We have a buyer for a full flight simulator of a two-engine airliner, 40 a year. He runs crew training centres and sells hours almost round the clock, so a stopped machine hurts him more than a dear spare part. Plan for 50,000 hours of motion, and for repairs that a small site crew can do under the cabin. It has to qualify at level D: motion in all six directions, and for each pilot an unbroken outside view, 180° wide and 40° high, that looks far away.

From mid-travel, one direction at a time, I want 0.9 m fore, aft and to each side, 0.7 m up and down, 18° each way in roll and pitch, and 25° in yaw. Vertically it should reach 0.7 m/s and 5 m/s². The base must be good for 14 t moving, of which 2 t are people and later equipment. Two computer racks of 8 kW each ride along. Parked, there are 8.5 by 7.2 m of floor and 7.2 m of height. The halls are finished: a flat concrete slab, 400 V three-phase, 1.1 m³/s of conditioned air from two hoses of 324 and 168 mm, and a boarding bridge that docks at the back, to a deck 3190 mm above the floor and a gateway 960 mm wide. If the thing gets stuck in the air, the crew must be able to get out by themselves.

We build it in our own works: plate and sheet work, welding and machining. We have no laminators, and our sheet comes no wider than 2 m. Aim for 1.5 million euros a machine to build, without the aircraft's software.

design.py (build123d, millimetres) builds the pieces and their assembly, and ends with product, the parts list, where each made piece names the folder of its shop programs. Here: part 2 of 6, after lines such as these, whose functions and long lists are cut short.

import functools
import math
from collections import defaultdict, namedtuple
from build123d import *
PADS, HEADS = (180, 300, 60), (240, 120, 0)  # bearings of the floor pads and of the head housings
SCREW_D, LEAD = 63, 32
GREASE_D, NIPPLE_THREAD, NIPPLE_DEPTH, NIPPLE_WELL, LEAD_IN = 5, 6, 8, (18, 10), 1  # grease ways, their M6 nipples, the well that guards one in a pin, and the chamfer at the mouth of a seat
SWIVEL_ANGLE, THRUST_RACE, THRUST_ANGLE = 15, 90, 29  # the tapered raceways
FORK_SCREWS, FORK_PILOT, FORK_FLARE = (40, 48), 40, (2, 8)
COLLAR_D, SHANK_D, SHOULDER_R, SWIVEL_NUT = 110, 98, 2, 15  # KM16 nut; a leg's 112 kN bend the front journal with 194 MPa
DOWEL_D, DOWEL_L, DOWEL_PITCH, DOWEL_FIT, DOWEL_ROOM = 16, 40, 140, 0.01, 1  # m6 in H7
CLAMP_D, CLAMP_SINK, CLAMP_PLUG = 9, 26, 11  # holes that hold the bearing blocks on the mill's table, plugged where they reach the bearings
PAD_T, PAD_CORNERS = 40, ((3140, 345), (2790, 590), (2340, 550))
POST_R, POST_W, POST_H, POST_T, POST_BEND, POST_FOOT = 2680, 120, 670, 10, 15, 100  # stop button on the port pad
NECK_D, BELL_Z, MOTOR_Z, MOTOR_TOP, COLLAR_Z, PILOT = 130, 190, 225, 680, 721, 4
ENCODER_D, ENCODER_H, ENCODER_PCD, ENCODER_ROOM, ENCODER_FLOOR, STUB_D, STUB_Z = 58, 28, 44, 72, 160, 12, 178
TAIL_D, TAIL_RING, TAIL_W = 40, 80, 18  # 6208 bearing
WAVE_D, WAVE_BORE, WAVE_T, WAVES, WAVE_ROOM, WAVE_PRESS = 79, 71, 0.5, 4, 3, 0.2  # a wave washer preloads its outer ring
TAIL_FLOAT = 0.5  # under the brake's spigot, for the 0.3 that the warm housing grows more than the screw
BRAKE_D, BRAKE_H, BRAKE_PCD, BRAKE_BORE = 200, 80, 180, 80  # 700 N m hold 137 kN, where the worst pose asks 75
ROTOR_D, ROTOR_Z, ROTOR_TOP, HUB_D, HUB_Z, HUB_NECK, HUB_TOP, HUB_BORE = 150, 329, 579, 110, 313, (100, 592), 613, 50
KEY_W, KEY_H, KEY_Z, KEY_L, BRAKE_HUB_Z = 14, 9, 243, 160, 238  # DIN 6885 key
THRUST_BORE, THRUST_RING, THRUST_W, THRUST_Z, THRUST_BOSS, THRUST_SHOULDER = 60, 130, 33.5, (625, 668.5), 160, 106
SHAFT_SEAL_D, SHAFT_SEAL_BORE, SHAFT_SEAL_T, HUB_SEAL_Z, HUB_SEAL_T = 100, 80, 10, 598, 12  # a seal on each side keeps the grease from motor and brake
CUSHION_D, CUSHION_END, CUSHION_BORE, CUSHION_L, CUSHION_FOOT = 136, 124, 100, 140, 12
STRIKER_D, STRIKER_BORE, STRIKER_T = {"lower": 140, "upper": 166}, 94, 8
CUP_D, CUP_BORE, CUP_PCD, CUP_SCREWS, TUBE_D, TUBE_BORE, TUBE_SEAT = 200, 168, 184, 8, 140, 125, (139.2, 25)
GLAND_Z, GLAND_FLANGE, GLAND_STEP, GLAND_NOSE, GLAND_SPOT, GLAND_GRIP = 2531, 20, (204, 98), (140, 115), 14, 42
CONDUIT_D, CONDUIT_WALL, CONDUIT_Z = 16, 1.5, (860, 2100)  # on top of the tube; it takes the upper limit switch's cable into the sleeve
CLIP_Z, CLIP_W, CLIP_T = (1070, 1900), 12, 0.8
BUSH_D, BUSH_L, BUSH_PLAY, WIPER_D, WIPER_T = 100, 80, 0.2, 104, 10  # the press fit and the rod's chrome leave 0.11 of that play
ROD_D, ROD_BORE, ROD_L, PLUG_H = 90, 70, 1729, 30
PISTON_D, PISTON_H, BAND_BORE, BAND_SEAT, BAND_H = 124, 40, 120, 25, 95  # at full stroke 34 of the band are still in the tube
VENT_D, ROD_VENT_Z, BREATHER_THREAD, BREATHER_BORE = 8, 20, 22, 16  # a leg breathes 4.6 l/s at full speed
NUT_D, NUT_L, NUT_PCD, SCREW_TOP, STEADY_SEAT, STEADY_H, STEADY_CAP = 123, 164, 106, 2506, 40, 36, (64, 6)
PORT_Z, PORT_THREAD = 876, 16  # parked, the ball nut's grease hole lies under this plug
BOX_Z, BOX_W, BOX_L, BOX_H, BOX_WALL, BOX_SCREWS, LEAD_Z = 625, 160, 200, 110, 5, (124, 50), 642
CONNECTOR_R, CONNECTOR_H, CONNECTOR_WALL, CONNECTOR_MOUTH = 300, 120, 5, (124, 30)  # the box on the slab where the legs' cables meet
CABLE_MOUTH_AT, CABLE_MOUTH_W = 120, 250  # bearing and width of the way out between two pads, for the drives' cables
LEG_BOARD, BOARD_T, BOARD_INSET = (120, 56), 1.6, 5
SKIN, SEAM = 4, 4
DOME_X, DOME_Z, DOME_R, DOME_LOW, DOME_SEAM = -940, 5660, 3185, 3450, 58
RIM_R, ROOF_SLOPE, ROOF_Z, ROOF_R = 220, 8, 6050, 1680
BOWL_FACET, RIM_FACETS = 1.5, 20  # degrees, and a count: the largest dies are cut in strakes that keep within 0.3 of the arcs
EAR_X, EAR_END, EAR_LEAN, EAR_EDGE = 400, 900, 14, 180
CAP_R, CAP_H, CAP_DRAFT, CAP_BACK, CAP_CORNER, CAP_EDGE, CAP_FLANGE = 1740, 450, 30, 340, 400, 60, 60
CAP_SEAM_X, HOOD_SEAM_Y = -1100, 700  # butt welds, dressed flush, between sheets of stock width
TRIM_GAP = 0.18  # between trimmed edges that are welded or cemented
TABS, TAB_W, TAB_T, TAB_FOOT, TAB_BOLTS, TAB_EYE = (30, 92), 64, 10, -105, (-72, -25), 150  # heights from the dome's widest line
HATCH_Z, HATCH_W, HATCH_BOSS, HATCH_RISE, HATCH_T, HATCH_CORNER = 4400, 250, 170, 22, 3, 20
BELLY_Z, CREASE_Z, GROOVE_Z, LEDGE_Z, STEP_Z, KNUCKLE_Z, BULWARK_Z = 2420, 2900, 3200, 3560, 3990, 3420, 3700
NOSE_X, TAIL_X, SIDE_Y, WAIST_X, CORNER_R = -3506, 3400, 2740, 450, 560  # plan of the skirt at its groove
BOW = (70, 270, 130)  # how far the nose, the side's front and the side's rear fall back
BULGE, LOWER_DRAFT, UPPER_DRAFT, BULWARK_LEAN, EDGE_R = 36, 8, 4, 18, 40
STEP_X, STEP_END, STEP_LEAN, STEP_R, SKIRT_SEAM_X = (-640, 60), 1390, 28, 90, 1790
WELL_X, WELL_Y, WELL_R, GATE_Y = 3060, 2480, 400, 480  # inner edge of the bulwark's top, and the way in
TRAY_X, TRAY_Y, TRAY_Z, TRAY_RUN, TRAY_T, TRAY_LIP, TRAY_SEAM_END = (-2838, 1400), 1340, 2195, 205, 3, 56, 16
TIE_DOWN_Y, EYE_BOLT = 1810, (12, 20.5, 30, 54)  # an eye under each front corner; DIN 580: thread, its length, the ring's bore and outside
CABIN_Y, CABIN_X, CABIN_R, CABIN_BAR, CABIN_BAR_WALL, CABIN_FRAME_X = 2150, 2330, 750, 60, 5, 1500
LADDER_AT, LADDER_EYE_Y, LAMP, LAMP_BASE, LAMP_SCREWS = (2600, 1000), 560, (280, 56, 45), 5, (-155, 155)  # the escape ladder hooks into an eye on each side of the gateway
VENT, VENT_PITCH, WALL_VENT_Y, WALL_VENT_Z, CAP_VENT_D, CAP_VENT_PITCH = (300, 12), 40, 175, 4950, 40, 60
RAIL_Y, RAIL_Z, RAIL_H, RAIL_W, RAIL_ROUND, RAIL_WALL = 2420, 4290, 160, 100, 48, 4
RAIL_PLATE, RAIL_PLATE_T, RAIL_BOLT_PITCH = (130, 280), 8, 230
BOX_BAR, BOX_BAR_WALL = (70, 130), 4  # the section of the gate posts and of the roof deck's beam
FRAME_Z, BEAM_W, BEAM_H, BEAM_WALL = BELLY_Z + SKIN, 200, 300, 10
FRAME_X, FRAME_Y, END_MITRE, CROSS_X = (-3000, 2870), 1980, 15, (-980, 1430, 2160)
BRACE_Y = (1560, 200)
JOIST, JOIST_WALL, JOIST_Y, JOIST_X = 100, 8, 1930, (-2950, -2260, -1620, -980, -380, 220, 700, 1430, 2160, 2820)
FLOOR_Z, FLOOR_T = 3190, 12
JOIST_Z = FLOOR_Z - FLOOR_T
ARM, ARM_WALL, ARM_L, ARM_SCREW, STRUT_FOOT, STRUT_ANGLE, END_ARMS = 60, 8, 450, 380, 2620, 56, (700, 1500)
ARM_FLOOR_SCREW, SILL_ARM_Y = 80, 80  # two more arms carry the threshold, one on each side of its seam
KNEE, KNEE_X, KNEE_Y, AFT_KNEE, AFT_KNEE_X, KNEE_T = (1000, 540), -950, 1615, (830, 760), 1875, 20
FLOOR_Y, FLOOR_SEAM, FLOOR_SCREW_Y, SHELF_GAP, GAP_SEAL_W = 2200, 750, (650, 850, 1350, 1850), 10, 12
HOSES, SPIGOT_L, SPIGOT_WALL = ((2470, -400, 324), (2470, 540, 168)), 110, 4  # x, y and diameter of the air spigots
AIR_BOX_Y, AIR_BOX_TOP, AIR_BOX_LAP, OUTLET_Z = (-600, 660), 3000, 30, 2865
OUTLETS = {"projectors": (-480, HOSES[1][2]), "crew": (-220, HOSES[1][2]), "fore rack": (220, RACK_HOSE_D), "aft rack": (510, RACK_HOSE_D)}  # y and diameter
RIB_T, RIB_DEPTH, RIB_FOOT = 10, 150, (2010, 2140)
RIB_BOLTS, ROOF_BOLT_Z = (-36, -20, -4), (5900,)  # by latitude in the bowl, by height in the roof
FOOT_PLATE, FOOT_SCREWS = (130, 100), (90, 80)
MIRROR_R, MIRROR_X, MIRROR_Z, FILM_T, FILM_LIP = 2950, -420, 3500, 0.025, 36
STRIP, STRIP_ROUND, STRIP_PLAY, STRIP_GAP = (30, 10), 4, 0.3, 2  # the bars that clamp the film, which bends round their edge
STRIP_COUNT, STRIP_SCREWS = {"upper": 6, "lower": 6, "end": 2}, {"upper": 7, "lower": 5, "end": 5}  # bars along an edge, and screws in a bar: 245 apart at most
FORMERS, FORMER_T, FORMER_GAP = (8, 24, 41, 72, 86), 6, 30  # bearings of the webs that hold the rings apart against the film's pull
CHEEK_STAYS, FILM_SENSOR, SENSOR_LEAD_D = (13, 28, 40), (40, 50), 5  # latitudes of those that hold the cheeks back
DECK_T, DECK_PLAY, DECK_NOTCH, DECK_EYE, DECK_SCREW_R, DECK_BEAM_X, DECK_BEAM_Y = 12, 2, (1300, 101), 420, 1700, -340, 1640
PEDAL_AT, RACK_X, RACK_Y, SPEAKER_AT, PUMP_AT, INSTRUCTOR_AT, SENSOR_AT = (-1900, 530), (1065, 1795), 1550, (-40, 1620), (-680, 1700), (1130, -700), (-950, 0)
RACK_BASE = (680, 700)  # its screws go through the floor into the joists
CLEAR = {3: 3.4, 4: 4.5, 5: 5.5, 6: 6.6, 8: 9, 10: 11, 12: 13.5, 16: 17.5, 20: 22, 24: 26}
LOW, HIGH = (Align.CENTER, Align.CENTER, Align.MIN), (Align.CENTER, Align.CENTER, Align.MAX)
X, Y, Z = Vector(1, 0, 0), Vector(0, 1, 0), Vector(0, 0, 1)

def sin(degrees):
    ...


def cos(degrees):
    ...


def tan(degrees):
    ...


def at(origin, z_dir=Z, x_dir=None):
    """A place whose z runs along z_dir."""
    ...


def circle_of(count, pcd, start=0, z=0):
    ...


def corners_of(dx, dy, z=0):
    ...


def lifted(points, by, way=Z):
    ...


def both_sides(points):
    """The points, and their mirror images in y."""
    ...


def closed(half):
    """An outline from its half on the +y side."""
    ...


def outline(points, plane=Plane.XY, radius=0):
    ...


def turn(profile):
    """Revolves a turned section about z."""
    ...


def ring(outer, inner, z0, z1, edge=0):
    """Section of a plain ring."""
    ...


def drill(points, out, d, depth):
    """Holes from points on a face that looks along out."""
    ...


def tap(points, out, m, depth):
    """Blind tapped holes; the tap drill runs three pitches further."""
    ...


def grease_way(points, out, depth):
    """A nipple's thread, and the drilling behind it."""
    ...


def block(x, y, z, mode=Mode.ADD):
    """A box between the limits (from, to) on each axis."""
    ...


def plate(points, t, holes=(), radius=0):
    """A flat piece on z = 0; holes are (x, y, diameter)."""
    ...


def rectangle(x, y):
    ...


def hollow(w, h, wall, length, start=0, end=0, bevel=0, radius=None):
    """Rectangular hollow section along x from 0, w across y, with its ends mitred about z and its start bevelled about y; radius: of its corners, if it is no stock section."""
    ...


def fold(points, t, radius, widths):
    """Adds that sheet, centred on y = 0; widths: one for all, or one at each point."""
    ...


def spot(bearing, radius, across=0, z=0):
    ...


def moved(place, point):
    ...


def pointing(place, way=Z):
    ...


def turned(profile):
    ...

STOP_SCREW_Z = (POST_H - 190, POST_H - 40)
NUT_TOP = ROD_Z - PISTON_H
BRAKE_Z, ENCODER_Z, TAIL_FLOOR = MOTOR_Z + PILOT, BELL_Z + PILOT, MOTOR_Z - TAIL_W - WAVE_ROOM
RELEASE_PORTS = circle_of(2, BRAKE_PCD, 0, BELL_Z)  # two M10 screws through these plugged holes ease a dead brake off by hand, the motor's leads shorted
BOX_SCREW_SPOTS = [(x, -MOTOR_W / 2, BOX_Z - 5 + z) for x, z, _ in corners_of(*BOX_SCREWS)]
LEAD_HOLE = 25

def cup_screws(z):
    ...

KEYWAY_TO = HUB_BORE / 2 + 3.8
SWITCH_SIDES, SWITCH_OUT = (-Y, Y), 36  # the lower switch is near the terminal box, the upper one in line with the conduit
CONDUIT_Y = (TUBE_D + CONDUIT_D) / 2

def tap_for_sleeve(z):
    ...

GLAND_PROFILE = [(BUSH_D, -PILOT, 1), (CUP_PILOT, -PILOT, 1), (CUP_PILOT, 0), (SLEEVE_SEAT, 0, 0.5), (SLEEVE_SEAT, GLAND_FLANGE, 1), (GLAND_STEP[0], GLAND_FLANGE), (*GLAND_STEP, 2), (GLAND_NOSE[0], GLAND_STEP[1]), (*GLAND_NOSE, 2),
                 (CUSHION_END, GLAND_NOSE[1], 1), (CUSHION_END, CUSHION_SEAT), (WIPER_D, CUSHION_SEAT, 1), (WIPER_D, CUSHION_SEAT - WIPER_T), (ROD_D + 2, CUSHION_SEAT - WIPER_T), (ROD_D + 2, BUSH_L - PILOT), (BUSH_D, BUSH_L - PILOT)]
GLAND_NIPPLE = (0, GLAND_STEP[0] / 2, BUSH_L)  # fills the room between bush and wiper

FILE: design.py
def make_gland():
    """Guides the rod, and seats the lower cushion in its nose."""
    with BuildPart() as gland:
        turn(GLAND_PROFILE)
        drill(cup_screws(GLAND_STEP[1]), Z, CLEAR[8], GLAND_STEP[1])
        drill(cup_screws(GLAND_STEP[1]), Z, GLAND_SPOT, GLAND_STEP[1] - GLAND_GRIP)
        tap_for_sleeve(GLAND_FLANGE / 2)
        grease_way([GLAND_NIPPLE], Y, (GLAND_STEP[0] - ROD_D) / 2)
    return gland.part


BUSH_PROFILE = ring(BUSH_D + 0.05, ROD_D + BUSH_PLAY, 0, BUSH_L, 1)


def make_guide_bush():
    return turned(BUSH_PROFILE)


def make_rod():
    """z = 0 is the piston's top face, which the rod enters."""
    with BuildPart() as rod:
        turn(ring(ROD_D, ROD_BORE, 10 - PISTON_H, ROD_L))
        for out in (X, -X):
            drill([out * ROD_D / 2 + Z * ROD_VENT_Z], out, VENT_D, ROD_D / 4)
    return rod.part


PLUG_PROFILE = [(0, -25), (ROD_BORE - 0.3, -25, 2), (ROD_BORE - 0.3, 0), (ROD_D - 0.2, 0), (ROD_D - 0.2, PLUG_H, 1), (FORK_PILOT - 0.05, PLUG_H), (FORK_PILOT - 0.05, PLUG_H + PILOT, 1), (0, PLUG_H + PILOT)]


def make_rod_plug():
    with BuildPart() as plug:
        turn(PLUG_PROFILE)
        tap(corners_of(*FORK_SCREWS, PLUG_H), Z, 12, 20)
    return plug.part


PISTON_PROFILE = [(ROD_BORE, -PISTON_H, 1), (BAND_BORE, -PISTON_H, 1), (BAND_BORE, BAND_SEAT - PISTON_H), (PISTON_D, BAND_SEAT - PISTON_H), (PISTON_D, 0, 1), (ROD_D + 0.1, 0), (ROD_D + 0.1, 10 - PISTON_H), (ROD_BORE, 10 - PISTON_H)]


def make_piston():
    with BuildPart() as piston:
        turn(PISTON_PROFILE)
        drill(circle_of(6, NUT_PCD), Z, CLEAR[8], PISTON_H)
        drill(circle_of(6, NUT_PCD), Z, 13.5, 9)
        drill(circle_of(3, NUT_PCD, 30), Z, VENT_D, PISTON_H)
    return piston.part


BAND_PROFILE = ring(TUBE_BORE - 0.25, BAND_BORE - 0.08, 0, BAND_H - 0.4, 0.6)
STEADY_PROFILE = [(STEADY_SEAT + 0.05, 0, 1), (ROD_BORE - 0.6, 0, 2), (ROD_BORE - 0.6, STEADY_H, 2), (CLEAR[10], STEADY_H), (CLEAR[10], STEADY_H - 10), (STEADY_SEAT + 0.05, STEADY_H - 10)]


def make_guide_band():
    """Pressed on the piston; it reaches down over the nut, and centres it."""
    return turned(BAND_PROFILE)


def make_steady():
    """Turns with the free end of the screw inside the rod."""
    return turned(STEADY_PROFILE)


STEADY_CAP_PROFILE = [(CLEAR[10], 0), (STEADY_CAP[0], 0), (*STEADY_CAP, 1), (CLEAR[10], STEADY_CAP[1])]


def make_pin_cap():
    """Spreads its screw's load on the polymer steady."""
    return turned(STEADY_CAP_PROFILE)


def board_holes(size):
    return corners_of(size[0] - 2 * BOARD_INSET, size[1] - 2 * BOARD_INSET)


def bare_board(size):
    return plate(rectangle((-size[0] / 2, size[0] / 2), (-size[1] / 2, size[1] / 2)), BOARD_T, [(x, y, 3.2) for x, y, _ in board_holes(size)])


def make_leg_board():
    return bare_board(LEG_BOARD)


# ================================================================ bought parts of the base
def make_cap_screw(m, length):
    with BuildPart() as screw:
        head = {3: 5.5, 4: 7, 5: 8.5, 6: 10, 8: 13, 10: 16}.get(m, 1.5 * m)
        turn([(0, -length), (m, -length), (m, 0), (head, 0), (head, m), (0, m)])
        with BuildSketch(Plane.XY.offset(m)):
            RegularPolygon(0.4 * m, 6, major_radius=False)
        extrude(amount=-0.55 * m, mode=Mode.SUBTRACT)
    return screw.part


def make_button_screw(m, length):
    with BuildPart() as screw:
        turn([(0, -length), (m, -length), (m, 0), (1.75 * m, 0), (1.45 * m, 0.3 * m), (0.8 * m, 0.55 * m), (0, 0.55 * m)])
        with BuildSketch(Plane.XY.offset(0.55 * m)):
            RegularPolygon(0.3 * m, 6, major_radius=False)
        extrude(amount=-0.35 * m, mode=Mode.SUBTRACT)
    return screw.part


HEXAGON = {8: (13, 5.3, 6.8), 10: (16, 6.4, 8.4), 20: (30, 12.5, 18), 24: (36, 15, 21.5)}  # across flats, height of head, of nut


def make_bolt(m, length):
    with BuildPart() as bolt:
        with BuildSketch():
            RegularPolygon(HEXAGON[m][0] / 2, 6, major_radius=False)
        extrude(amount=HEXAGON[m][1])
        Cylinder(m / 2, length, align=HIGH)
    return bolt.part


def make_nut(m):
    with BuildPart() as nut:
        with BuildSketch():
            RegularPolygon(HEXAGON[m][0] / 2, 6, major_radius=False)
            Circle(m / 2, mode=Mode.SUBTRACT)
        extrude(amount=HEXAGON[m][2])
    return nut.part


def make_anchor():
    """What stands above the slab."""
    return turned([(0, 0), (24, 0), (24, PAD_T + 45, 2), (0, PAD_T + 45)])


def make_dowel():
    return turned([(0, 0), (DOWEL_D + DOWEL_FIT, 0, 1), (DOWEL_D + DOWEL_FIT, DOWEL_L, 1), (0, DOWEL_L)])


def make_sealing_plug():
    return turned([(0, -CLAMP_PLUG), (CLAMP_D, -CLAMP_PLUG, 0.5), (CLAMP_D, 0), (0, 0)])


def make_grease_nipple():
    """DIN 71412 A, M6."""
    with BuildPart() as nipple:
        turn([(0, -5.5), (NIPPLE_THREAD, -5.5), (NIPPLE_THREAD, 3), (4.5, 5), (6.5, 7.5), (4, 10), (0, 10)])
        with BuildSketch():
            RegularPolygon(3.5, 6, major_radius=False)
        extrude(amount=3)
    return nipple.part


def make_screw_plug():
    """DIN 908, M16 x 1.5."""
    with BuildPart() as plug:
        turn([(0, -6), (PORT_THREAD, -6), (PORT_THREAD, 0), (21, 0), (21, 3), (0, 3)])
        with BuildSketch(Plane.XY.offset(3)):
            RegularPolygon(4, 6, major_radius=False)
        extrude(amount=-6, mode=Mode.SUBTRACT)
    return plug.part


def make_cup(outer, race, width, angle=SWIVEL_ANGLE):
    """Outer ring of a tapered roller bearing; its back face is z = 0."""
    return turned([(race, 0), (outer, 0), (outer, width), (race + 2 * width * tan(angle), width)])


def make_cone(bore, race, width, angle=SWIVEL_ANGLE):
    """Inner ring, with its rollers and cage; its corner clears the shaft's fillet."""
    return turned([(bore, 0), (race - 0.1, 0), (race - 0.1 + 2 * width * tan(angle), width), (bore, width, SHOULDER_R)])


def make_cushion(end):
    """It stands on z = 0; fork or piston meets the steel plate at its top, which spreads the blow over its whole end."""
    top = CUSHION_L - STRIKER_T
    return turned([(CUSHION_BORE, 0), (CUSHION_END, 0), (CUSHION_END, CUSHION_FOOT), (CUSHION_D, 2 * CUSHION_FOOT), (CUSHION_D, top - CUSHION_FOOT), (CUSHION_END, top), (STRIKER_D[end], top), (STRIKER_D[end], CUSHION_L, 1),
                   (STRIKER_BORE, CUSHION_L), (STRIKER_BORE, top), (CUSHION_BORE, top)])


def make_conduit_clip():
    """A worm-drive band round tube and conduit, with its screw underneath."""
    def loop(out):
        turn_off = math.degrees(math.asin((TUBE_D - CONDUIT_D) / 2 / CONDUIT_Y))  # where the band leaves the tube
        on_leg, on_pipe = spot(turn_off, TUBE_D / 2 + out), spot(turn_off, CONDUIT_D / 2 + out) + Y * CONDUIT_Y
        with BuildSketch() as sketch:
            Circle(TUBE_D / 2 + out)
            with Locations((0, CONDUIT_Y)):
                Circle(CONDUIT_D / 2 + out)
            add(outline([(on_leg.X, on_leg.Y), (on_pipe.X, on_pipe.Y), (-on_pipe.X, on_pipe.Y), (-on_leg.X, on_leg.Y)]))
        return sketch.sketch

    with BuildPart() as clip:
        extrude(loop(CLIP_T), CLIP_W)
        block((-12, 12), (-TUBE_D / 2 - 10, 2 - TUBE_D / 2), (0, CLIP_W))
        extrude(loop(0), CLIP_W, mode=Mode.SUBTRACT)
    return clip.part


def make_ring(outer, inner, height):
    """Bearing rings, seals, washers and ring nuts."""
    return turned(ring(outer, inner, 0, height))


def make_locknut(m, outer, height):
    """Its bearing face is z = 0."""
    with BuildPart() as nut:
        turn([(m, 0), (outer - 10, 0), (outer, 3), (outer, height), (m, height)])
        with PolarLocations(outer / 2, 4):
            Box(6, 8, 2 * height, mode=Mode.SUBTRACT)
    return nut.part


TAIL_NUT, THRUST_NUT = 10, 11
KEY_SEAT = HUB_BORE / 2 - 5.5


def make_key(width=KEY_W):
    with BuildPart() as key:
        with BuildSketch(Plane.YZ.offset(KEY_SEAT)):
            with Locations((0, KEY_Z + KEY_L / 2)):
                SlotOverall(KEY_L, width, rotation=90)
        extrude(amount=KEY_H)
    return key.part


def make_ball_screw():
    """Bought with its ends ground to order."""
    steps = [(STUB_D, STUB_Z), (TAIL_D, MOTOR_Z - TAIL_W - 2), (45, MOTOR_Z), (HUB_BORE - 0.03, BRAKE_HUB_Z + 1), (THRUST_BORE, HUB_TOP),
             (SHAFT_SEAL_BORE, THRUST_Z[1] + THRUST_W), (SCREW_D, COLLAR_Z + PILOT + 5), (STEADY_SEAT, SCREW_TOP), (0, SCREW_TOP + STEADY_H - 10)]
    with BuildPart() as screw:
        turn([(0, steps[0][1]), *(p for (d, z0), (_, z1) in zip(steps, steps[1:]) for p in ((d, z0), (d, z1))), steps[-1]])
        add(make_key(KEY_W - 0.03), mode=Mode.SUBTRACT)  # a P9 keyway
        drill([(0, 0, steps[-1][1])], Z, 10, 25)
        drill([(0, 0, STUB_Z)], -Z, 5, 14)
    return screw.part


def make_ball_nut():
    """Bought with its spigot and its holes to order."""
    bore, spigot, shoulder = SCREW_D + 0.2, BAND_BORE - 0.2, BAND_SEAT - BAND_H
    with BuildPart() as nut:
        turn([(bore, -NUT_L, 1), (NUT_D, -NUT_L, 1), (NUT_D, shoulder), (spigot, shoulder), (spigot, 0, 1), (bore, 0, 1)])
        drill(circle_of(6, NUT_PCD), Z, 8, 20)
        drill(circle_of(3, NUT_PCD, 30), Z, VENT_D, NUT_L)
        drill([(NUT_D / 2, 0, PORT_Z - NUT_TOP)], X, GREASE_D, NUT_D / 2)
    return nut.part


def make_wave_washer():
    """It stands on z = 0; each ramp runs from a trough to a crest."""
    half, rise = 90 / WAVES, WAVE_ROOM + WAVE_PRESS - WAVE_T
    reach = WAVE_D / 2 * sin(half)
    with BuildPart() as ramp:
        extrude(outline([(-reach, 0), (reach, rise), (reach, rise + WAVE_T), (-reach, WAVE_T)], Plane.YZ), WAVE_D)
        revolve(Rot(0, 0, -half) * outline(rectangle((WAVE_BORE / 2, WAVE_D / 2), (-1, 2 * WAVE_ROOM)), Plane.XZ), Axis.Z, 2 * half, mode=Mode.INTERSECT)
    with BuildPart() as washer:
        with PolarLocations(0, WAVES):
            add([ramp.part, ramp.part.mirror(Plane(origin=(0, 0, 0), z_dir=spot(90 + half, 1)))])
    return washer.part


def make_brake():
    """Its spigot centres it in the end bell, and shuts the tail bearing in."""
    spigot_d, spigot_z, top = TAIL_RING - 0.1, MOTOR_Z + TAIL_FLOAT, BRAKE_Z + BRAKE_H
    with BuildPart() as brake:
        turn([(WAVE_BORE, spigot_z), (spigot_d, spigot_z), (spigot_d, BRAKE_Z), (BRAKE_D, BRAKE_Z), (BRAKE_D, top), (BRAKE_BORE, top), (BRAKE_BORE, BRAKE_Z + PILOT), (WAVE_BORE, BRAKE_Z + PILOT)])
        drill(circle_of(6, BRAKE_PCD, 30, BRAKE_Z), -Z, 8, 20)
        drill(lifted(RELEASE_PORTS, BRAKE_Z - BELL_Z), -Z, 10, BRAKE_H / 2)
    return brake.part


def make_brake_hub():
    """The brake's discs slide on its splines, so the air gap is set within the unit, wherever the shaft lies."""
    with BuildPart() as hub:
        turn(ring(BRAKE_BORE - 0.4, HUB_BORE, BRAKE_HUB_Z, HUB_Z))
        block((0, KEYWAY_TO), (-KEY_W / 2, KEY_W / 2), (BRAKE_HUB_Z, HUB_Z), Mode.SUBTRACT)
    return hub.part


def make_encoder():
    """Its sprung flange, z = 0, lets it follow the shaft."""
    with BuildPart() as encoder:
        turn([(24.2, 0), (ENCODER_D, 0), (ENCODER_D, -ENCODER_H), (14, -ENCODER_H), (14, 3 - ENCODER_H), (24.2, 3 - ENCODER_H)])
        drill(circle_of(2, ENCODER_PCD), Z, CLEAR[4], ENCODER_H)
    return encoder.part


ENCODER_WEB = 4  # a central screw draws this floor of the hub on to the end of the stub


def make_encoder_hub():
    floor, end = STUB_Z - ENCODER_Z, 3.2 - ENCODER_H
    return turned([(STUB_D + 0.02, 0), (24, 0), (24, end), (10, end), (10, floor - ENCODER_WEB), (CLEAR[5], floor - ENCODER_WEB), (CLEAR[5], floor), (STUB_D + 0.02, floor)])


def make_encoder_socket():
    """Its short lead plugs into the encoder."""
    return turned([(9, -10), (16, -10), (16, 0), (20, 0), (20, 5), (12, 5), (12, 18), (9, 18)])


# Terminal box: its floor is z = 0, y runs up the leg.
BOX_LID_SCREWS = corners_of(BOX_W - 16, BOX_L - 16, BOX_H)
BOX_BOARD, BOX_BOSS = (0, 59), 12
BOX_TERMINALS, TERMINAL_SCREWS, POLE_PITCH = (0, -35), 70, 14
BOX_EARTH, LUG_L, LUG_T, TOOTHED_WASHER = (60, 1, 16), 32, 2, (15, 8.4, 0.8)
BOX_GLANDS = {"power": (0, 40, 32), "signal": (50, 60, 16), "motor": (-50, 60, 16)}  # across, height and thread, in the wall that faces the foot
SWITCH_GLAND = 60  # height of the gland in the wall that faces the head
BOX_BOARD_SPOTS = [(x + BOX_BOARD[0], y + BOX_BOARD[1], BOX_BOSS) for x, y, _ in board_holes(LEG_BOARD)]
TERMINAL_SPOTS = [(BOX_TERMINALS[0] + k * TERMINAL_SCREWS / 2, BOX_TERMINALS[1], BOX_BOSS) for k in (-1, 1)]
BOX_FLOOR_SPOTS = [(x, z - BOX_Z, BOX_WALL) for x, _, z in BOX_SCREW_SPOTS]


def make_terminal_box():
    with BuildPart() as box:
        extrude(outline(rectangle((-BOX_W / 2, BOX_W / 2), (-BOX_L / 2, BOX_L / 2)), radius=8), BOX_H)
        block((BOX_WALL - BOX_W / 2, BOX_W / 2 - BOX_WALL), (BOX_WALL - BOX_L / 2, BOX_L / 2 - BOX_WALL), (BOX_WALL, BOX_H), Mode.SUBTRACT)
        with Locations(*((x, y, 0) for x, y, _ in BOX_LID_SCREWS)):
            Cylinder(7, BOX_H, align=LOW)
        with Locations(*BOX_BOARD_SPOTS, *TERMINAL_SPOTS):
            Cylinder(4, BOX_BOSS - BOX_WALL, align=HIGH)
        with Locations(BOX_EARTH):
            Cylinder(8, BOX_EARTH[2] - BOX_WALL, align=HIGH)
        drill([BOX_EARTH], Z, 8, 13)
        drill(BOX_BOARD_SPOTS, Z, 3, 9)
        drill(TERMINAL_SPOTS, Z, 4, 10)
        drill(BOX_LID_SCREWS, Z, 5, 16)
        drill(BOX_FLOOR_SPOTS, Z, CLEAR[6], BOX_WALL)
        drill([(0, LEAD_Z - BOX_Z, BOX_WALL)], Z, LEAD_HOLE, BOX_WALL)
        for x, z, thread in BOX_GLANDS.values():
            drill([(x, -BOX_L / 2, z)], -Y, thread, BOX_WALL)
        drill([(0, BOX_L / 2, SWITCH_GLAND)], Y, 16, BOX_WALL)
    return box.part


def make_terminal_lid():
    return plate(rectangle((-BOX_W / 2, BOX_W / 2), (-BOX_L / 2, BOX_L / 2)), BOX_WALL, [(x, y, CLEAR[5]) for x, y, _ in BOX_LID_SCREWS], 8)


def pole(k):
    return POLE_PITCH * (k - 1.5)


def make_terminal_block():
    """The supply's cores go straight into its side, level with their gland; the motor's leads go into its top."""
    with BuildPart() as terminals:
        Box(TERMINAL_SCREWS + 14, 36, 5, align=LOW)
        Box(4 * POLE_PITCH, 36, 40, align=LOW)
        drill([(k * TERMINAL_SCREWS / 2, 0, 5) for k in (-1, 1)], Z, CLEAR[4], 5)
        drill([(pole(k), y, 40) for k in range(4) for y in (-9, 9)], Z, 7.5, 6)
        drill([(pole(k), -18, BOX_GLANDS["power"][1] - BOX_BOSS) for k in range(4)], -Y, 7.5, 6)
    return terminals.part


def make_earth_lug():
    """Its wire leaves along -x."""
    with BuildPart() as lug:
        extrude(outline(rectangle((-LUG_L / 2, 8), (-8, 8)), radius=5), LUG_T)
        with Locations(at((-LUG_L, 0, 5), X)):
            Cylinder(4.5, LUG_L - 12, align=LOW)
        drill([(0, 0, LUG_T)], Z, 8.4, LUG_T)
    return lug.part


def make_cable_gland(m, bore):
    with BuildPart() as gland:
        turn([(bore, -8), (m, -8), (m, 0), (m + 4, 0), (m + 4, m / 2 + 10, 3), (bore, m / 2 + 10)])
        with BuildSketch():
            RegularPolygon(m / 2 + 2.5, 6, major_radius=False)
            Circle(bore / 2, mode=Mode.SUBTRACT)
        extrude(amount=5)
    return gland.part


def make_limit_switch():
    """M12 x 1 barrel, screwed in to 0.5 short of the tube's bore."""
    return turned([(0, -7), (12, -7), (12, SWITCH_OUT - 16), (15, SWITCH_OUT - 16), (15, SWITCH_OUT, 2), (0, SWITCH_OUT)])


def make_breather():
    return turned([(BREATHER_BORE, -7), (BREATHER_THREAD, -7), (BREATHER_THREAD, 6), (44, 6, 4), (44, 34, 8), (0, 34), (0, 22), (BREATHER_BORE, 22)])


def make_stop_station():
    """Its back is z = 0, y is up."""
    with BuildPart() as station:
        extrude(outline(rectangle((-POST_W / 2, POST_W / 2), (STOP_SCREW_Z[0] - 30, POST_H)), radius=6), 90)
        drill([(0, z, 0) for z in STOP_SCREW_Z], -Z, 6, 14)
    return station.part


def make_stop_button():
    return turned([(0, 0), (44, 0), (44, 16), (90, 16, 4), (90, 52, 14), (0, 52)])


def make_floor_connector():
    """It stands on the slab: the cables go in at its foot, and up to their plugs; the drives' cables leave between two pads."""
    with BuildPart() as box:
        with BuildSketch():
            RegularPolygon(CONNECTOR_R, 6, major_radius=False, rotation=30)
        extrude(amount=CONNECTOR_H)
        chamfer(box.edges().group_by(Axis.Z)[-1], 4)
        with BuildSketch():
            RegularPolygon(CONNECTOR_R - CONNECTOR_WALL, 6, major_radius=False, rotation=30)
            with PolarLocations(CONNECTOR_R, len(PADS), PADS[0]):
                Rectangle(4 * CONNECTOR_WALL, CONNECTOR_MOUTH[0])
            with Locations(Rot(0, 0, CABLE_MOUTH_AT) * Pos(CONNECTOR_R, 0)):
                Rectangle(4 * CONNECTOR_WALL, CABLE_MOUTH_W)
        extrude(amount=CONNECTOR_MOUTH[1], mode=Mode.SUBTRACT)
    return box.part


# ================================================================ platform frame
BEAM_Z, BEAM_TOP, BEAM_Y = FRAME_Z + BEAM_H / 2, FRAME_Z + BEAM_H, FRAME_Y - BEAM_W / 2

END_X = (FRAME_X[0] + BEAM_W / 2, FRAME_X[1] - BEAM_W / 2)
INNER_X, INNER_Y = (FRAME_X[0] + BEAM_W, FRAME_X[1] - BEAM_W), FRAME_Y - BEAM_W
BRACE = (Vector(CROSS_X[0] + BEAM_W / 2, BRACE_Y[0], BEAM_Z), Vector(CROSS_X[1] - BEAM_W / 2, BRACE_Y[1], BEAM_Z))
BRACE_ANGLE = math.degrees(math.atan2(BRACE[0].Y - BRACE[1].Y, BRACE[1].X - BRACE[0].X))
END_BEAM_Y = FRAME_Y - BEAM_W / 2 * tan(END_MITRE)
SIDE_SCREW_X, CORNER_SCREW_X = (-2650, -2050, -1500, -50, 550, 1150, 1650, 1950, 2550), (-2750, -2550, -2450, -2350, -2250)
END_SCREW_Y, CROSS_SCREW_Y = (150, 900, 1650), (600, 1200)
SKIRT_SCREW_Y, SKIRT_SCREW_X = FRAME_Y - 50, (FRAME_X[0] + 50, FRAME_X[1] - 50)
BELLY_SCREW_Y, BELLY_SCREW_X = INNER_Y + 50, (END_X[0] + 30, END_X[1] - 30)
OUTRIGGERS = [(Vector(x, side * JOIST_Y, JOIST_Z), Y * side) for x in JOIST_X[1:-1] for side in (-1, 1)]  # root of each arm, and the way it points
OUTRIGGERS += [(Vector(x, side * y, JOIST_Z), X * way) for x, way in zip(FRAME_X, (-1, 1)) for y in END_ARMS for side in (-1, 1)]
OUTRIGGERS += [(Vector(FRAME_X[1], side * SILL_ARM_Y, JOIST_Z), X) for side in (-1, 1)]
RACK_SCREWS = [(x + dx, RACK_Y + dy) for x in RACK_X for dx, dy, _ in corners_of(*RACK_BASE)]
RACK_JOIST_X = [x for x in JOIST_X if any(abs(p[0] - x) < JOIST / 2 for p in RACK_SCREWS)]


def tapped(beam, points, out, wall, m=8):
    """A hollow section with holes through one wall, for threads or rivet nuts."""
    with BuildPart() as part:
        add(beam)
        drill(points, out, m, wall)
    return part.part


def make_side_beam():
    """Along x from its front end."""
    holes = [(x - INNER_X[0], y, -BEAM_H / 2) for x in SIDE_SCREW_X for y in (SKIRT_SCREW_Y - BEAM_Y, BELLY_SCREW_Y - BEAM_Y)]
    holes += [(x - INNER_X[0], side * (BELLY_SCREW_Y - BEAM_Y), -BEAM_H / 2) for x in CORNER_SCREW_X for side in (-1, 1)]
    return tapped(hollow(BEAM_W, BEAM_H, BEAM_WALL, INNER_X[1] - INNER_X[0]), holes, -Z, BEAM_WALL)


def make_end_beam():
    """Its +y side looks inboard."""
    holes = [(END_BEAM_Y + side * y, across, -BEAM_H / 2) for y in END_SCREW_Y for side in (-1, 1) for across in (SKIRT_SCREW_X[0] - END_X[0], BELLY_SCREW_X[0] - END_X[0])]
    beam = tapped(hollow(BEAM_W, BEAM_H, BEAM_WALL, 2 * END_BEAM_Y, -END_MITRE, END_MITRE), holes, -Z, BEAM_WALL)
    return tapped(beam, [(END_BEAM_Y + side * TIE_DOWN_Y, SKIRT_SCREW_X[0] - END_X[0], -BEAM_H / 2) for side in (-1, 1)], -Z, BEAM_WALL, EYE_BOLT[0])


def make_cross_beam():
    holes = [(INNER_Y + side * y, 0, -BEAM_H / 2) for y in CROSS_SCREW_Y for side in (-1, 1)]
    return tapped(hollow(BEAM_W, BEAM_H, BEAM_WALL, 2 * INNER_Y), holes, -Z, BEAM_WALL)


def make_brace():
    return hollow(BEAM_W, BEAM_H, BEAM_WALL, (BRACE[1] - BRACE[0]).length, -BRACE_ANGLE, -BRACE_ANGLE)


def make_frame_post():
    return hollow(JOIST, JOIST, JOIST_WALL, JOIST_Z - JOIST - BEAM_TOP)


def make_joist():
    return tapped(hollow(JOIST, JOIST, JOIST_WALL, 2 * JOIST_Y), [(JOIST_Y + side * y, 0, JOIST / 2) for y in FLOOR_SCREW_Y for side in (-1, 1)], Z, JOIST_WALL)


def make_rack_joist():
    """Tapped for a rack on either side of it."""
    across = RACK_JOIST_X[0] - RACK_SCREWS[0][0]
    return tapped(make_joist(), [(JOIST_Y + y, side * across, JOIST / 2) for _, y in RACK_SCREWS[:2] for side in (-1, 1)], Z, JOIST_WALL)


def make_sill_joist():
    """The last one, which holds the escape ladder's eyes."""
    return tapped(make_joist(), [(JOIST_Y + side * LADDER_EYE_Y, 0, JOIST / 2) for side in (-1, 1)], Z, JOIST_WALL, EYE_BOLT[0])


def make_outrigger_arm():
    return tapped(hollow(ARM, ARM, ARM_WALL, ARM_L), [(x, 0, ARM / 2) for x in (ARM_FLOOR_SCREW, ARM_SCREW)], Z, ARM_WALL)


STRUT_L = (JOIST_Z - ARM - STRUT_FOOT) / sin(STRUT_ANGLE)


def make_outrigger_strut():
    return hollow(ARM, ARM, ARM_WALL, STRUT_L, STRUT_ANGLE, STRUT_ANGLE - 90)


def make_knee_plate():
    return plate(rectangle((-KNEE[0] / 2, KNEE[0] / 2), (-KNEE[1] / 2, KNEE[1] / 2)), KNEE_T, radius=30)


def make_aft_knee_plate():
    return plate(rectangle((-AFT_KNEE[0] / 2, AFT_KNEE[0] / 2), (-AFT_KNEE[1] / 2, AFT_KNEE[1] / 2)), KNEE_T, radius=30)


AIR_BOX_X, AIR_BOX_W = (CROSS_X[2] + BEAM_W / 2, INNER_X[1]), AIR_BOX_Y[1] - AIR_BOX_Y[0]
AIR_BOX_FOLD = [(AIR_BOX_X[0], BEAM_TOP - AIR_BOX_LAP), (AIR_BOX_X[0], AIR_BOX_TOP), (AIR_BOX_X[1], AIR_BOX_TOP), (AIR_BOX_X[1], BEAM_TOP - AIR_BOX_LAP)][::-1]


def make_air_box():
    """A hood between the last two beams, over both spigots; the stern sheet is its floor."""
    with BuildPart() as box:
        fold(AIR_BOX_FOLD, TRAY_T, TRAY_BEND, AIR_BOX_W)
        for y, d in OUTLETS.values():
            drill([(AIR_BOX_X[0], y - sum(AIR_BOX_Y) / 2, OUTLET_Z)], -X, d - 2 * SPIGOT_WALL, TRAY_T)
    return box.part


def make_air_box_end():
    """y is the height."""
    return plate(rectangle(AIR_BOX_X, (FRAME_Z, AIR_BOX_TOP)), TRAY_T)


# ================================================================ dome: sections are (radius, z) about its upright axis
RIM_X, RIM_TURN = DOME_R - RIM_R, 90 - ROOF_SLOPE
FAR = 6000  # beyond every skin
CLINCH_HOLE = 8.7  # for an M6 self-clinching nut


def dome_radius(z, d=0):
    """The bowl's radius at a height, d inside its outer face."""
    return math.sqrt((DOME_R - d) ** 2 - (DOME_Z - z) ** 2)


def rim_point(angle, d):
    return RIM_X + (RIM_R - d) * cos(angle), DOME_Z + (RIM_R - d) * sin(angle)


def roof_point(z, d):
    """Where the roof's slope reaches a height."""
    r, eave = rim_point(RIM_TURN, d)
    return r - (z - eave) / tan(ROOF_SLOPE), z


def dome_edge(d, low):
    """Draws the bowl and the rim from a height up to the roof's slope."""
    RadiusArc((dome_radius(low, d), low), (DOME_R - d, DOME_Z), d - DOME_R)
    RadiusArc((DOME_R - d, DOME_Z), rim_point(RIM_TURN, d), d - RIM_R)


def upright(bearing):
    """The plane through the dome's axis at a bearing from the nose, positive to port."""
    return Plane((DOME_X, 0, 0), (-cos(bearing), -sin(bearing), 0), (-sin(bearing), cos(bearing), 0))


@functools.cache
def dome_body(d):
    """All that lies d inside the dome's outer face: half a bowl, carried aft along x."""
    bowl = [((DOME_R - d) * cos(k * BOWL_FACET), DOME_Z - (DOME_R - d) * sin(k * BOWL_FACET)) for k in range(int(48 / BOWL_FACET), 0, -1)]
    half = [*bowl, *(rim_point(RIM_TURN * k / RIM_FACETS, d) for k in range(RIM_FACETS + 1)), roof_point(ROOF_Z - d, d)]
    with BuildPart() as body:
        revolve(outline([*half, (0, ROOF_Z - d), (0, half[0][1])], upright(-90)), Axis((DOME_X, 0, 0), Z), 180)
        extrude(outline([*half, *((-r, z) for r, z in reversed(half))], upright(90)), EAR_X + 100 - DOME_X, dir=X)
    return body.part


def prism(points, z0, z1, radius=0):
    return extrude(outline(points, Plane.XY.offset(z0), radius), z1 - z0, dir=Z, mode=Mode.PRIVATE)


def seam_line(gap, reach=FAR):
    """Two points of the port seam's plan, moved aft by a gap."""
    return [tuple(moved(upright(DOME_SEAM).location, (r, 0, -gap)))[:2] for r in (500, reach)]


NOSE_PLAN = closed([(x, -y) for x, y in seam_line(-SEAM / 2)] + [(-FAR, -seam_line(-SEAM / 2)[1][1])])
SIDE_PLAN = [*seam_line(SEAM / 2), (EAR_X - SEAM / 2, -FAR), (EAR_X - SEAM / 2, seam_line(SEAM / 2)[0][1])]


def deck_outline(r, back, corner):
    """A half circle about the dome's axis, carried aft."""
    with BuildSketch() as sketch:
        with Locations((DOME_X, 0)):
            Circle(r)
            Rectangle(FAR, 2 * r, align=(Align.MIN, Align.CENTER))
        split(bisect_by=Plane.YZ.offset(back), keep=Keep.BOTTOM)
        fillet(sketch.vertices().group_by(Axis.X)[-1], corner)
    return sketch.sketch


def round_the_deck(r, bearings, xs):
    """Points on a half circle about the dome's axis and along its two sides."""
    return [(DOME_X - r * cos(a), -r * sin(a)) for a in bearings] + both_sides([(x, r) for x in xs])


DECK_SCREWS = round_the_deck(DECK_SCREW_R, (-84, -63, -45, -22, 0, 22, 45, 63, 84), (-500, 250))
CAP_SCREWS = round_the_deck(CAP_R + CAP_FLANGE * 0.6, (-60, -20, 20, 60), (-900, -200)) + both_sides([(CAP_BACK + CAP_FLANGE * 0.6, 700)])


def tab_place(bearing):
    """z points outboard through the lifting tab, y is up, and the origin is on the dome's widest line."""
    out = Vector(-cos(min(abs(bearing), 90)), -math.copysign(sin(min(abs(bearing), 90)), bearing), 0)
    return at(Vector(DOME_X + DOME_R * tan(max(abs(bearing) - 90, 0)), 0, DOME_Z) + out * DOME_R, out - Z * tan(BOWL_FACET / 2), Z.cross(out))


TAB_PLACES = [tab_place(side * bearing) for bearing in TABS for side in (1, -1)]
HATCH_OUT = Vector(-dome_radius(HATCH_Z), 0, HATCH_Z - DOME_Z).normalized()
HATCH_PLACE, HATCH_HOLE = at(Vector(DOME_X, 0, DOME_Z) + HATCH_OUT * DOME_R, HATCH_OUT, Y), 130


def dome_panel(plan, z0, z1):
    with BuildPart() as panel:
        add(dome_body(0) & prism(plan, z0, z1))
        add(dome_body(SKIN), mode=Mode.SUBTRACT)
        if z0 < DOME_Z:
            for place in TAB_PLACES:
                drill([moved(place, (0, z, 0)) for z in TAB_BOLTS], pointing(place), CLEAR[10], 20)
            drill([moved(HATCH_PLACE, (0, 0, 1))], pointing(HATCH_PLACE), HATCH_HOLE, 20)
        else:
            extrude(Pos(0, 0, z0) * deck_outline(ROOF_R, CABIN_X, 10), z1 - z0, mode=Mode.SUBTRACT)
            drill([(x, y, ROOF_Z) for x, y in DECK_SCREWS], Z, CLINCH_HOLE, SKIN)
    return panel.part


BOWL_Z, RIM_Z = (DOME_LOW, DOME_Z - SEAM / 2), (DOME_Z + SEAM / 2, ROOF_Z + 1)


def starboard(port):
    with BuildPart() as part:
        mirror(port, Plane.XZ)
    return part.part


def make_nose_bowl():
    return dome_panel(NOSE_PLAN, *BOWL_Z)


def make_nose_roof():
    return dome_panel(NOSE_PLAN, *RIM_Z)


@functools.cache
def make_port_bowl():
    return dome_panel(SIDE_PLAN, *BOWL_Z)


@functools.cache
def make_port_roof():
    return dome_panel(SIDE_PLAN, *RIM_Z)


def make_starboard_bowl():
    return starboard(make_port_bowl())


def make_starboard_roof():
    return starboard(make_port_roof())


EAR_OUT = Vector(cos(EAR_LEAN), 0, sin(EAR_LEAN))


def ear_end(y, z):
    """A point on the ear's slanted end face."""
    return Vector(EAR_END + (DOME_Z - z) * tan(EAR_LEAN), y, z)


@functools.cache
def ear_body(d):
    low = DOME_LOW - 100
    with BuildPart() as body:
        with BuildSketch(upright(90)) as section:
            with BuildLine():
                dome_edge(d, low)
                Polyline(rim_point(RIM_TURN, d), roof_point(ROOF_Z - d, d), (ROOF_R, ROOF_Z - d), (ROOF_R, low), (dome_radius(low, d), low))
            make_face()
        extrude(section.sketch, 2800, dir=X)
        end = Plane(ear_end(0, DOME_Z) - EAR_OUT * d, z_dir=EAR_OUT)
        split(bisect_by=end, keep=Keep.BOTTOM)
        fillet([e for e in body.faces().filter_by(end)[0].edges() if e.center().Y < -ROOF_R - 200 and e.center().Z > DOME_LOW], EAR_EDGE - d)
    return body.part


def skirt_corner():
    """Centre of the skirt's rear corner on the port side."""
    a, b = (NOSE_X + BOW[0], BOW[1] - SIDE_Y), (TAIL_X, BOW[2] - SIDE_Y)
    side = Edge.make_three_point_arc(a, (WAIST_X, -SIDE_Y), b)
    x = TAIL_X - CORNER_R
    return Vector(x, side.arc_center.Y - math.sqrt((side.radius - CORNER_R) ** 2 - (x - side.arc_center.X) ** 2), 0)


RAIL_PLATE_PLACE = at(ear_end(-RAIL_Y, RAIL_Z), EAR_OUT, Y)
RAIL_BOLTS = [(0, k * RAIL_BOLT_PITCH / 2, 0) for k in (-1, 1)]
RAIL_TOP, GATE_POST_Y = RAIL_Z + RAIL_H / 2, GATE_Y + BOX_BAR[1] / 2


@functools.cache
def make_port_ear():
    with BuildPart() as ear:
        add(ear_body(0) & prism(rectangle((EAR_X + SEAM / 2, FAR), (-FAR, -CABIN_Y)), DOME_LOW, ROOF_Z))
        add(ear_body(SKIN), mode=Mode.SUBTRACT)
        drill([moved(RAIL_PLATE_PLACE, p) for p in RAIL_BOLTS], EAR_OUT, CLINCH_HOLE, SKIN + 1)
    return ear.part


def make_starboard_ear():
    return starboard(make_port_ear())


# Flat pieces inside the dome, welded to it; their outlines follow its inner face.
INSIDE = SKIN + 0.3
RIB_BOLT_SPOTS = [((DOME_R - RIB_DEPTH / 2) * cos(a), DOME_Z + (DOME_R - RIB_DEPTH / 2) * sin(a)) for a in RIB_BOLTS] + [roof_point(z, RIB_DEPTH / 2) for z in ROOF_BOLT_Z]


def make_rib():
    """x is the radius and y the height."""
    inner, tip = SKIN + RIB_DEPTH, roof_point(ROOF_Z - SKIN, SKIN)
    with BuildPart() as rib:
        with BuildSketch():
            with BuildLine():
                dome_edge(INSIDE, DOME_LOW)
                Polyline(rim_point(RIM_TURN, INSIDE), tip, (tip[0], ROOF_Z - 60), rim_point(RIM_TURN, inner))
                RadiusArc(rim_point(RIM_TURN, inner), (DOME_R - inner, DOME_Z), RIM_R - inner)
                RadiusArc((DOME_R - inner, DOME_Z), (dome_radius(DOME_LOW, inner), DOME_LOW), DOME_R - inner)
                Polyline((dome_radius(DOME_LOW, inner), DOME_LOW), (RIB_FOOT[0], FLOOR_Z + RIB_T), (RIB_FOOT[1], FLOOR_Z + RIB_T), (dome_radius(DOME_LOW, INSIDE), DOME_LOW))
            make_face()
        extrude(amount=RIB_T)
        drill([(r, z, RIB_T) for r, z in RIB_BOLT_SPOTS], Z, CLEAR[10], RIB_T)
    return rib.part


FOOT_SCREW_SPOTS = [(k * FOOT_SCREWS[0] / 2, FOOT_SCREWS[1]) for k in (-1, 1)]


def make_foot_plate():
    """A rib or a post stands along its edge y = 0."""
    return plate(rectangle((-FOOT_PLATE[0] / 2, FOOT_PLATE[0] / 2), (0, FOOT_PLATE[1])), RIB_T, [(x, y, CLEAR[8]) for x, y in FOOT_SCREW_SPOTS])


# The pump sucks the room behind the mirror film, and a sensor in the nose hatch holds the film at its depth.
# Sealant closes that room's seams, bolts, lead and hose ends, and isn't drawn
RING_Z = {"upper": DOME_Z - RIB_T / 2, "lower": MIRROR_Z - RIB_T}  # undersides
SUCTION_R, SUCTION_D = 2220, 25
SUCTION = (DOME_X - SUCTION_R * cos(80), SUCTION_R * sin(80))


def film_radius(z):
    return dome_radius(z, DOME_R - MIRROR_R)


END_R = math.sqrt(MIRROR_R**2 - (MIRROR_X - DOME_X) ** 2)  # where the film meets a cheek
STRIP_R = {edge: r - STRIP_PLAY - STRIP[0] / 2 for edge, r in (("upper", film_radius(RING_Z["upper"])), ("lower", film_radius(MIRROR_Z)), ("end", END_R))}


def strip_run(edge):
    """The angle at which a row of clamp bars starts, and what each bar takes of it; the rows along the rings end at those along the cheeks."""
    if edge == "end":
        top, bottom = (math.degrees(math.asin((DOME_Z - z) / END_R)) for z in (RING_Z["upper"], MIRROR_Z))
        return top, (bottom - top) / STRIP_COUNT[edge]
    half = 90 + math.degrees(math.asin((MIRROR_X - STRIP[1] - DOME_X) / (STRIP_R[edge] + STRIP[0] / 2)))
    return -half, 2 * half / STRIP_COUNT[edge]


def strip_angle(edge):
    return strip_run(edge)[1] - math.degrees(STRIP_GAP / STRIP_R[edge])


def strip_places(edge):
    """For each bar: z = 0 lies on the film, z points away from it, and x to the bar's middle."""
    start, step = strip_run(edge)
    angles = [start + step * (k + 0.5) for k in range(STRIP_COUNT[edge])]
    if edge == "end":
        return [at((MIRROR_X - FILM_T, 0, DOME_Z), -X, (0, side * cos(a), -sin(a))) for side in (-1, 1) for a in angles]
    z, out = (RING_Z["upper"] - FILM_T, -Z) if edge == "upper" else (MIRROR_Z + FILM_T, Z)
    return [at((DOME_X, 0, z), out, spot(180 + a, 1)) for a in angles]


def strip_holes(edge, z=STRIP[1]):
    count = STRIP_SCREWS[edge]
    return [spot(strip_run(edge)[1] * ((k + 0.5) / count - 0.5), STRIP_R[edge], 0, z) for k in range(count)]


FILM_SCREWS = {edge: [moved(place, p) for place in strip_places(edge) for p in strip_holes(edge, -FILM_T)] for edge in STRIP_R}  # on the faces of rings and cheeks


def clamp_bar(edge):
    with BuildPart() as bar:
        start = -strip_angle(edge) / 2
        with BuildSketch(Plane(spot(start, STRIP_R[edge], 0, STRIP[1] / 2), spot(start, 1), spot(start + 90, 1))):
            RectangleRounded(*STRIP, STRIP_ROUND)
        revolve(axis=Axis.Z, revolution_arc=strip_angle(edge))
        drill(strip_holes(edge), Z, CLEAR[6], STRIP[1])
    return bar.part


def make_upper_clamp_bar():
    return clamp_bar("upper")


def make_lower_clamp_bar():
    return clamp_bar("lower")


def make_end_clamp_bar():
    return clamp_bar("end")


def mirror_ring(level, nose):
    """Closes the room behind the mirror film at its top or its bottom; the upper one lies on the cheek."""
    z, end = RING_Z[level], MIRROR_X + RIB_T * (level == "upper")
    outer, inner, notch = dome_radius(z, INSIDE if level == "lower" else SKIN + 0.17), film_radius(z + RIB_T) - FILM_LIP - 4, dome_radius(z, SKIN + RIB_DEPTH) - 1
    with BuildPart() as part:
        with BuildSketch():
            with Locations((DOME_X, 0)):
                Circle(outer)
                Rectangle(FAR, 2 * outer, align=(Align.MIN, Align.CENTER))
                Circle(inner, mode=Mode.SUBTRACT)
            line = seam_line(0)
            add(outline(closed([(x, -y) for x, y in line] + [(-FAR, -line[1][1])]) if nose else [*line, (end, -FAR), (end, line[0][1])]), mode=Mode.INTERSECT)
            for side in (1, -1):
                with Locations(Pos(DOME_X, 0) * Rot(0, 0, 180 + side * DOME_SEAM) * Pos(notch, 0)):
                    Rectangle(FAR, 2 * RIB_T, align=(Align.MIN, Align.CENTER), mode=Mode.SUBTRACT)
        extrude(amount=RIB_T)
        drill([(p.X, p.Y, RIB_T) for p in FILM_SCREWS[level]], Z, 6, RIB_T)
        if level == "lower":
            drill([(DOME_X - SUCTION_R, 0, RIB_T) if nose else (SUCTION[0], -SUCTION[1], RIB_T)], Z, (SENSOR_LEAD_D if nose else SUCTION_D) + 1, RIB_T)
    return part.part


def make_upper_nose_ring():
    return mirror_ring("upper", True)


def make_lower_nose_ring():
    return mirror_ring("lower", True)


def make_upper_side_ring():
    return mirror_ring("upper", False)


def make_lower_side_ring():
    return mirror_ring("lower", False)


def make_cheek():
    """Closes that room at its aft ends; x is the distance from the middle plane, y the height."""
    with BuildPart() as cheek:
        with BuildSketch():
            with Locations((0, DOME_Z)):
                Circle(DOME_R - INSIDE)
                Circle(END_R - FILM_LIP - 4, mode=Mode.SUBTRACT)
            add(outline(rectangle((0, FAR), (RING_Z["lower"], RING_Z["upper"]))), mode=Mode.INTERSECT)
        extrude(amount=RIB_T)
        drill([(p.Y, p.Z, RIB_T) for p in FILM_SCREWS["end"] if p.Y > 0], Z, 6, RIB_T)
    return cheek.part


def make_mirror_former():
    """Stands between the rings, behind the film; x is the radius and y the height."""
    with BuildPart() as former:
        with BuildSketch():
            with Locations((0, DOME_Z)):
                Circle(DOME_R - INSIDE)
                Circle(MIRROR_R + FORMER_GAP, mode=Mode.SUBTRACT)
            add(outline(rectangle((0, FAR), (MIRROR_Z, RING_Z["upper"]))), mode=Mode.INTERSECT)
        extrude(amount=FORMER_T)
    return former.part


def make_cheek_stay():
    """From the cheek's back to the next rib; x runs aft, and y is the distance from the bowl's centre."""
    fore, aft, outer = MIRROR_X + RIB_T, EAR_X - RIB_T, DOME_R - INSIDE
    return plate([(fore, END_R + FORMER_GAP), (aft, outer - RIB_DEPTH / 3), (aft, outer), (fore, outer)], FORMER_T)


def make_mirror_film():
    """As suction draws it. All round, a lip turns inward between the frame and the clamp bars; tape under it seals it."""
    def room(d):
        with BuildPart() as part:
            with BuildSketch(upright(0)):
                with Locations((0, DOME_Z)):
                    Circle(MIRROR_R - d)
                add(outline(rectangle((0, FAR), (MIRROR_Z + d, RING_Z["upper"] - d))), mode=Mode.INTERSECT)
            revolve(axis=Axis((DOME_X, 0, 0), Z))
            split(bisect_by=Plane.YZ.offset(MIRROR_X - d), keep=Keep.BOTTOM)
        return part.part

    with BuildPart() as film:
        add(room(0))
        add(room(FILM_T), mode=Mode.SUBTRACT)
        for z, out in ((RING_Z["upper"], Z), (MIRROR_Z, -Z)):
            drill([(DOME_X, 0, z + out.Z)], out, 2 * (film_radius(z) - FILM_LIP), 2)
        drill([(MIRROR_X + 1, 0, DOME_Z)], X, 2 * (END_R - FILM_LIP), 2)
        for edge, out in (("upper", Z), ("lower", -Z), ("end", X)):
            drill(lifted(FILM_SCREWS[edge], 1, out), out, CLEAR[6], 2)
    return film.part


def make_lifting_tab():
    """For lifting one segment of the dome, not the cabin."""
    with BuildPart() as tab:
        with BuildSketch():
            add(outline(rectangle((-TAB_W / 2, TAB_W / 2), (TAB_FOOT, TAB_EYE))))
            with Locations((0, TAB_EYE)):
                Circle(TAB_W / 2)
        extrude(amount=TAB_T)
        drill([(0, z, TAB_T) for z in TAB_BOLTS], Z, CLEAR[10], TAB_T)
        drill([(0, TAB_EYE, TAB_T)], Z, CLEAR[24], TAB_T)
    return tab.part


CAP_Z = ROOF_Z + DECK_T


@functools.cache
def cap_body(d):
    """The cap with a slab under it, whose top is the flange."""
    with BuildPart() as body:
        inset = d * (1 / cos(CAP_DRAFT) - tan(CAP_DRAFT))
        extrude(Pos(0, 0, CAP_Z + SKIN - d) * deck_outline(CAP_R - inset, CAP_BACK - inset, CAP_CORNER - inset), CAP_H, taper=CAP_DRAFT)
        fillet(body.edges().group_by(Axis.Z)[-1], CAP_EDGE - d)
        block((DOME_X - CAP_R - 150, CAP_BACK + 150), (-CAP_R - 150, CAP_R + 150), (CAP_Z - 50, CAP_Z + SKIN - d))
        fillet([e for e in body.edges() if abs(e.center().Z - CAP_Z - SKIN + d) < 0.01 and abs(e.center().Y) < CAP_R + 1 and DOME_X - CAP_R - 1 < e.center().X < CAP_BACK + 1], 2 * SKIN + d)
    return body.part


@functools.cache
def whole_cap():
    with BuildPart() as cap:
        add(cap_body(0))
        add(cap_body(SKIN), mode=Mode.SUBTRACT)
        extrude(Pos(0, 0, CAP_Z) * deck_outline(CAP_R + CAP_FLANGE, CAP_BACK + CAP_FLANGE, CAP_CORNER + CAP_FLANGE), 2 * CAP_H, mode=Mode.INTERSECT)
        drill([(x, y, CAP_Z + SKIN) for x, y in CAP_SCREWS], Z, CLEAR[8], SKIN)
        drill(both_sides([(-CAP_VENT_PITCH * i, CAP_VENT_PITCH * (j + 0.5), CAP_Z + SKIN + CAP_H) for i in (1, 2, 3) for j in range(8)]), Z, CAP_VENT_D, SKIN)
    return cap.part


def part_of(whole, seam, keep):
    """What lies on one side of a seam's plane."""
    with BuildPart() as part:
        add(whole)
        split(bisect_by=seam, keep=keep)
    return part.part


def make_roof_cap():
    return part_of(whole_cap(), Plane.YZ.offset(CAP_SEAM_X), Keep.TOP)


def make_cap_nose():
    return part_of(whole_cap(), Plane.YZ.offset(CAP_SEAM_X - TRIM_GAP), Keep.BOTTOM)


def hatch_body(t):
    """The inside of the nose hatch, grown by t; z = 0 touches the dome."""
    r = DOME_R + t
    with BuildPart() as body:
        with BuildSketch(Plane.XZ):
            with BuildLine():
                RadiusArc((0, r - DOME_R), (HATCH_W, math.sqrt(r**2 - HATCH_W**2) - DOME_R), r)
                Polyline((HATCH_W, math.sqrt(r**2 - HATCH_W**2) - DOME_R), (HATCH_W, -30), (0, -30), (0, r - DOME_R))
            make_face()
        revolve(axis=Axis.Z)
        with BuildSketch(Plane.XY.offset(-10)):
            RectangleRounded(HATCH_BOSS + 2 * t / cos(20), HATCH_BOSS + 2 * t / cos(20), 30 + t / cos(20))
        extrude(amount=10 + HATCH_RISE - HATCH_T + t, taper=20)
        fillet(body.edges().group_by(Axis.Z)[-1], 5 + t)
    return body.part


def make_nose_hatch():
    """Seals a hand hole into the room behind the mirror film."""
    with BuildPart() as hatch:
        add(hatch_body(HATCH_T) - hatch_body(0))
        add(prism(rectangle((-HATCH_W / 2, HATCH_W / 2), (-HATCH_W / 2, HATCH_W / 2)), -20, 50, HATCH_CORNER), mode=Mode.INTERSECT)
    return hatch.part


# ================================================================ skirt
def skirt_plan(z, inset, front=NOSE_X, rear=TAIL_X, side=SIDE_Y, bow=BOW, corner=CORNER_R):
    """Bowed nose and sides, a straight tail and round corners, as a wire that starts at the tail."""
    a, b = (front + bow[0], bow[1] - side), (rear, bow[2] - side)
    with BuildSketch() as plan:
        with BuildLine():
            ThreePointArc(a, (WAIST_X, -side), b)
            Line(b, (b[0], -b[1]))
            ThreePointArc((b[0], -b[1]), (WAIST_X, side), (a[0], -a[1]))
            ThreePointArc((a[0], -a[1]), (front, 0), a)
        make_face()
        fillet(plan.vertices(), corner)
    wire = plan.sketch.face().outer_wire()
    edges = sorted((wire.offset_2d(-inset) if inset else wire).edges(), key=lambda e: math.atan2((e @ 0.5).Y + 1, (e @ 0.5).X) % math.tau)
    rows = [[e @ t + Z * z for t in (0, 0.5, 1)][:: 1 if (e @ 0).cross(e @ 1).Z > 0 else -1] for e in edges]
    return Wire([Edge.make_line(*rows[0][::2]), *(Edge.make_three_point_arc(*row) for row in rows[1:])])


def halfway(a, b):
    return tuple(map(halfway, a, b)) if isinstance(a, tuple) else (a + b) / 2


CREASE_INSET, KNUCKLE_INSET = (GROOVE_Z - CREASE_Z) * tan(LOWER_DRAFT), (GROOVE_Z - KNUCKLE_Z) * tan(UPPER_DRAFT)


def step_x(z):
    """The line down which the skirt's step falls at its aft end."""
    return STEP_END + (STEP_Z - z) * tan(STEP_LEAN)
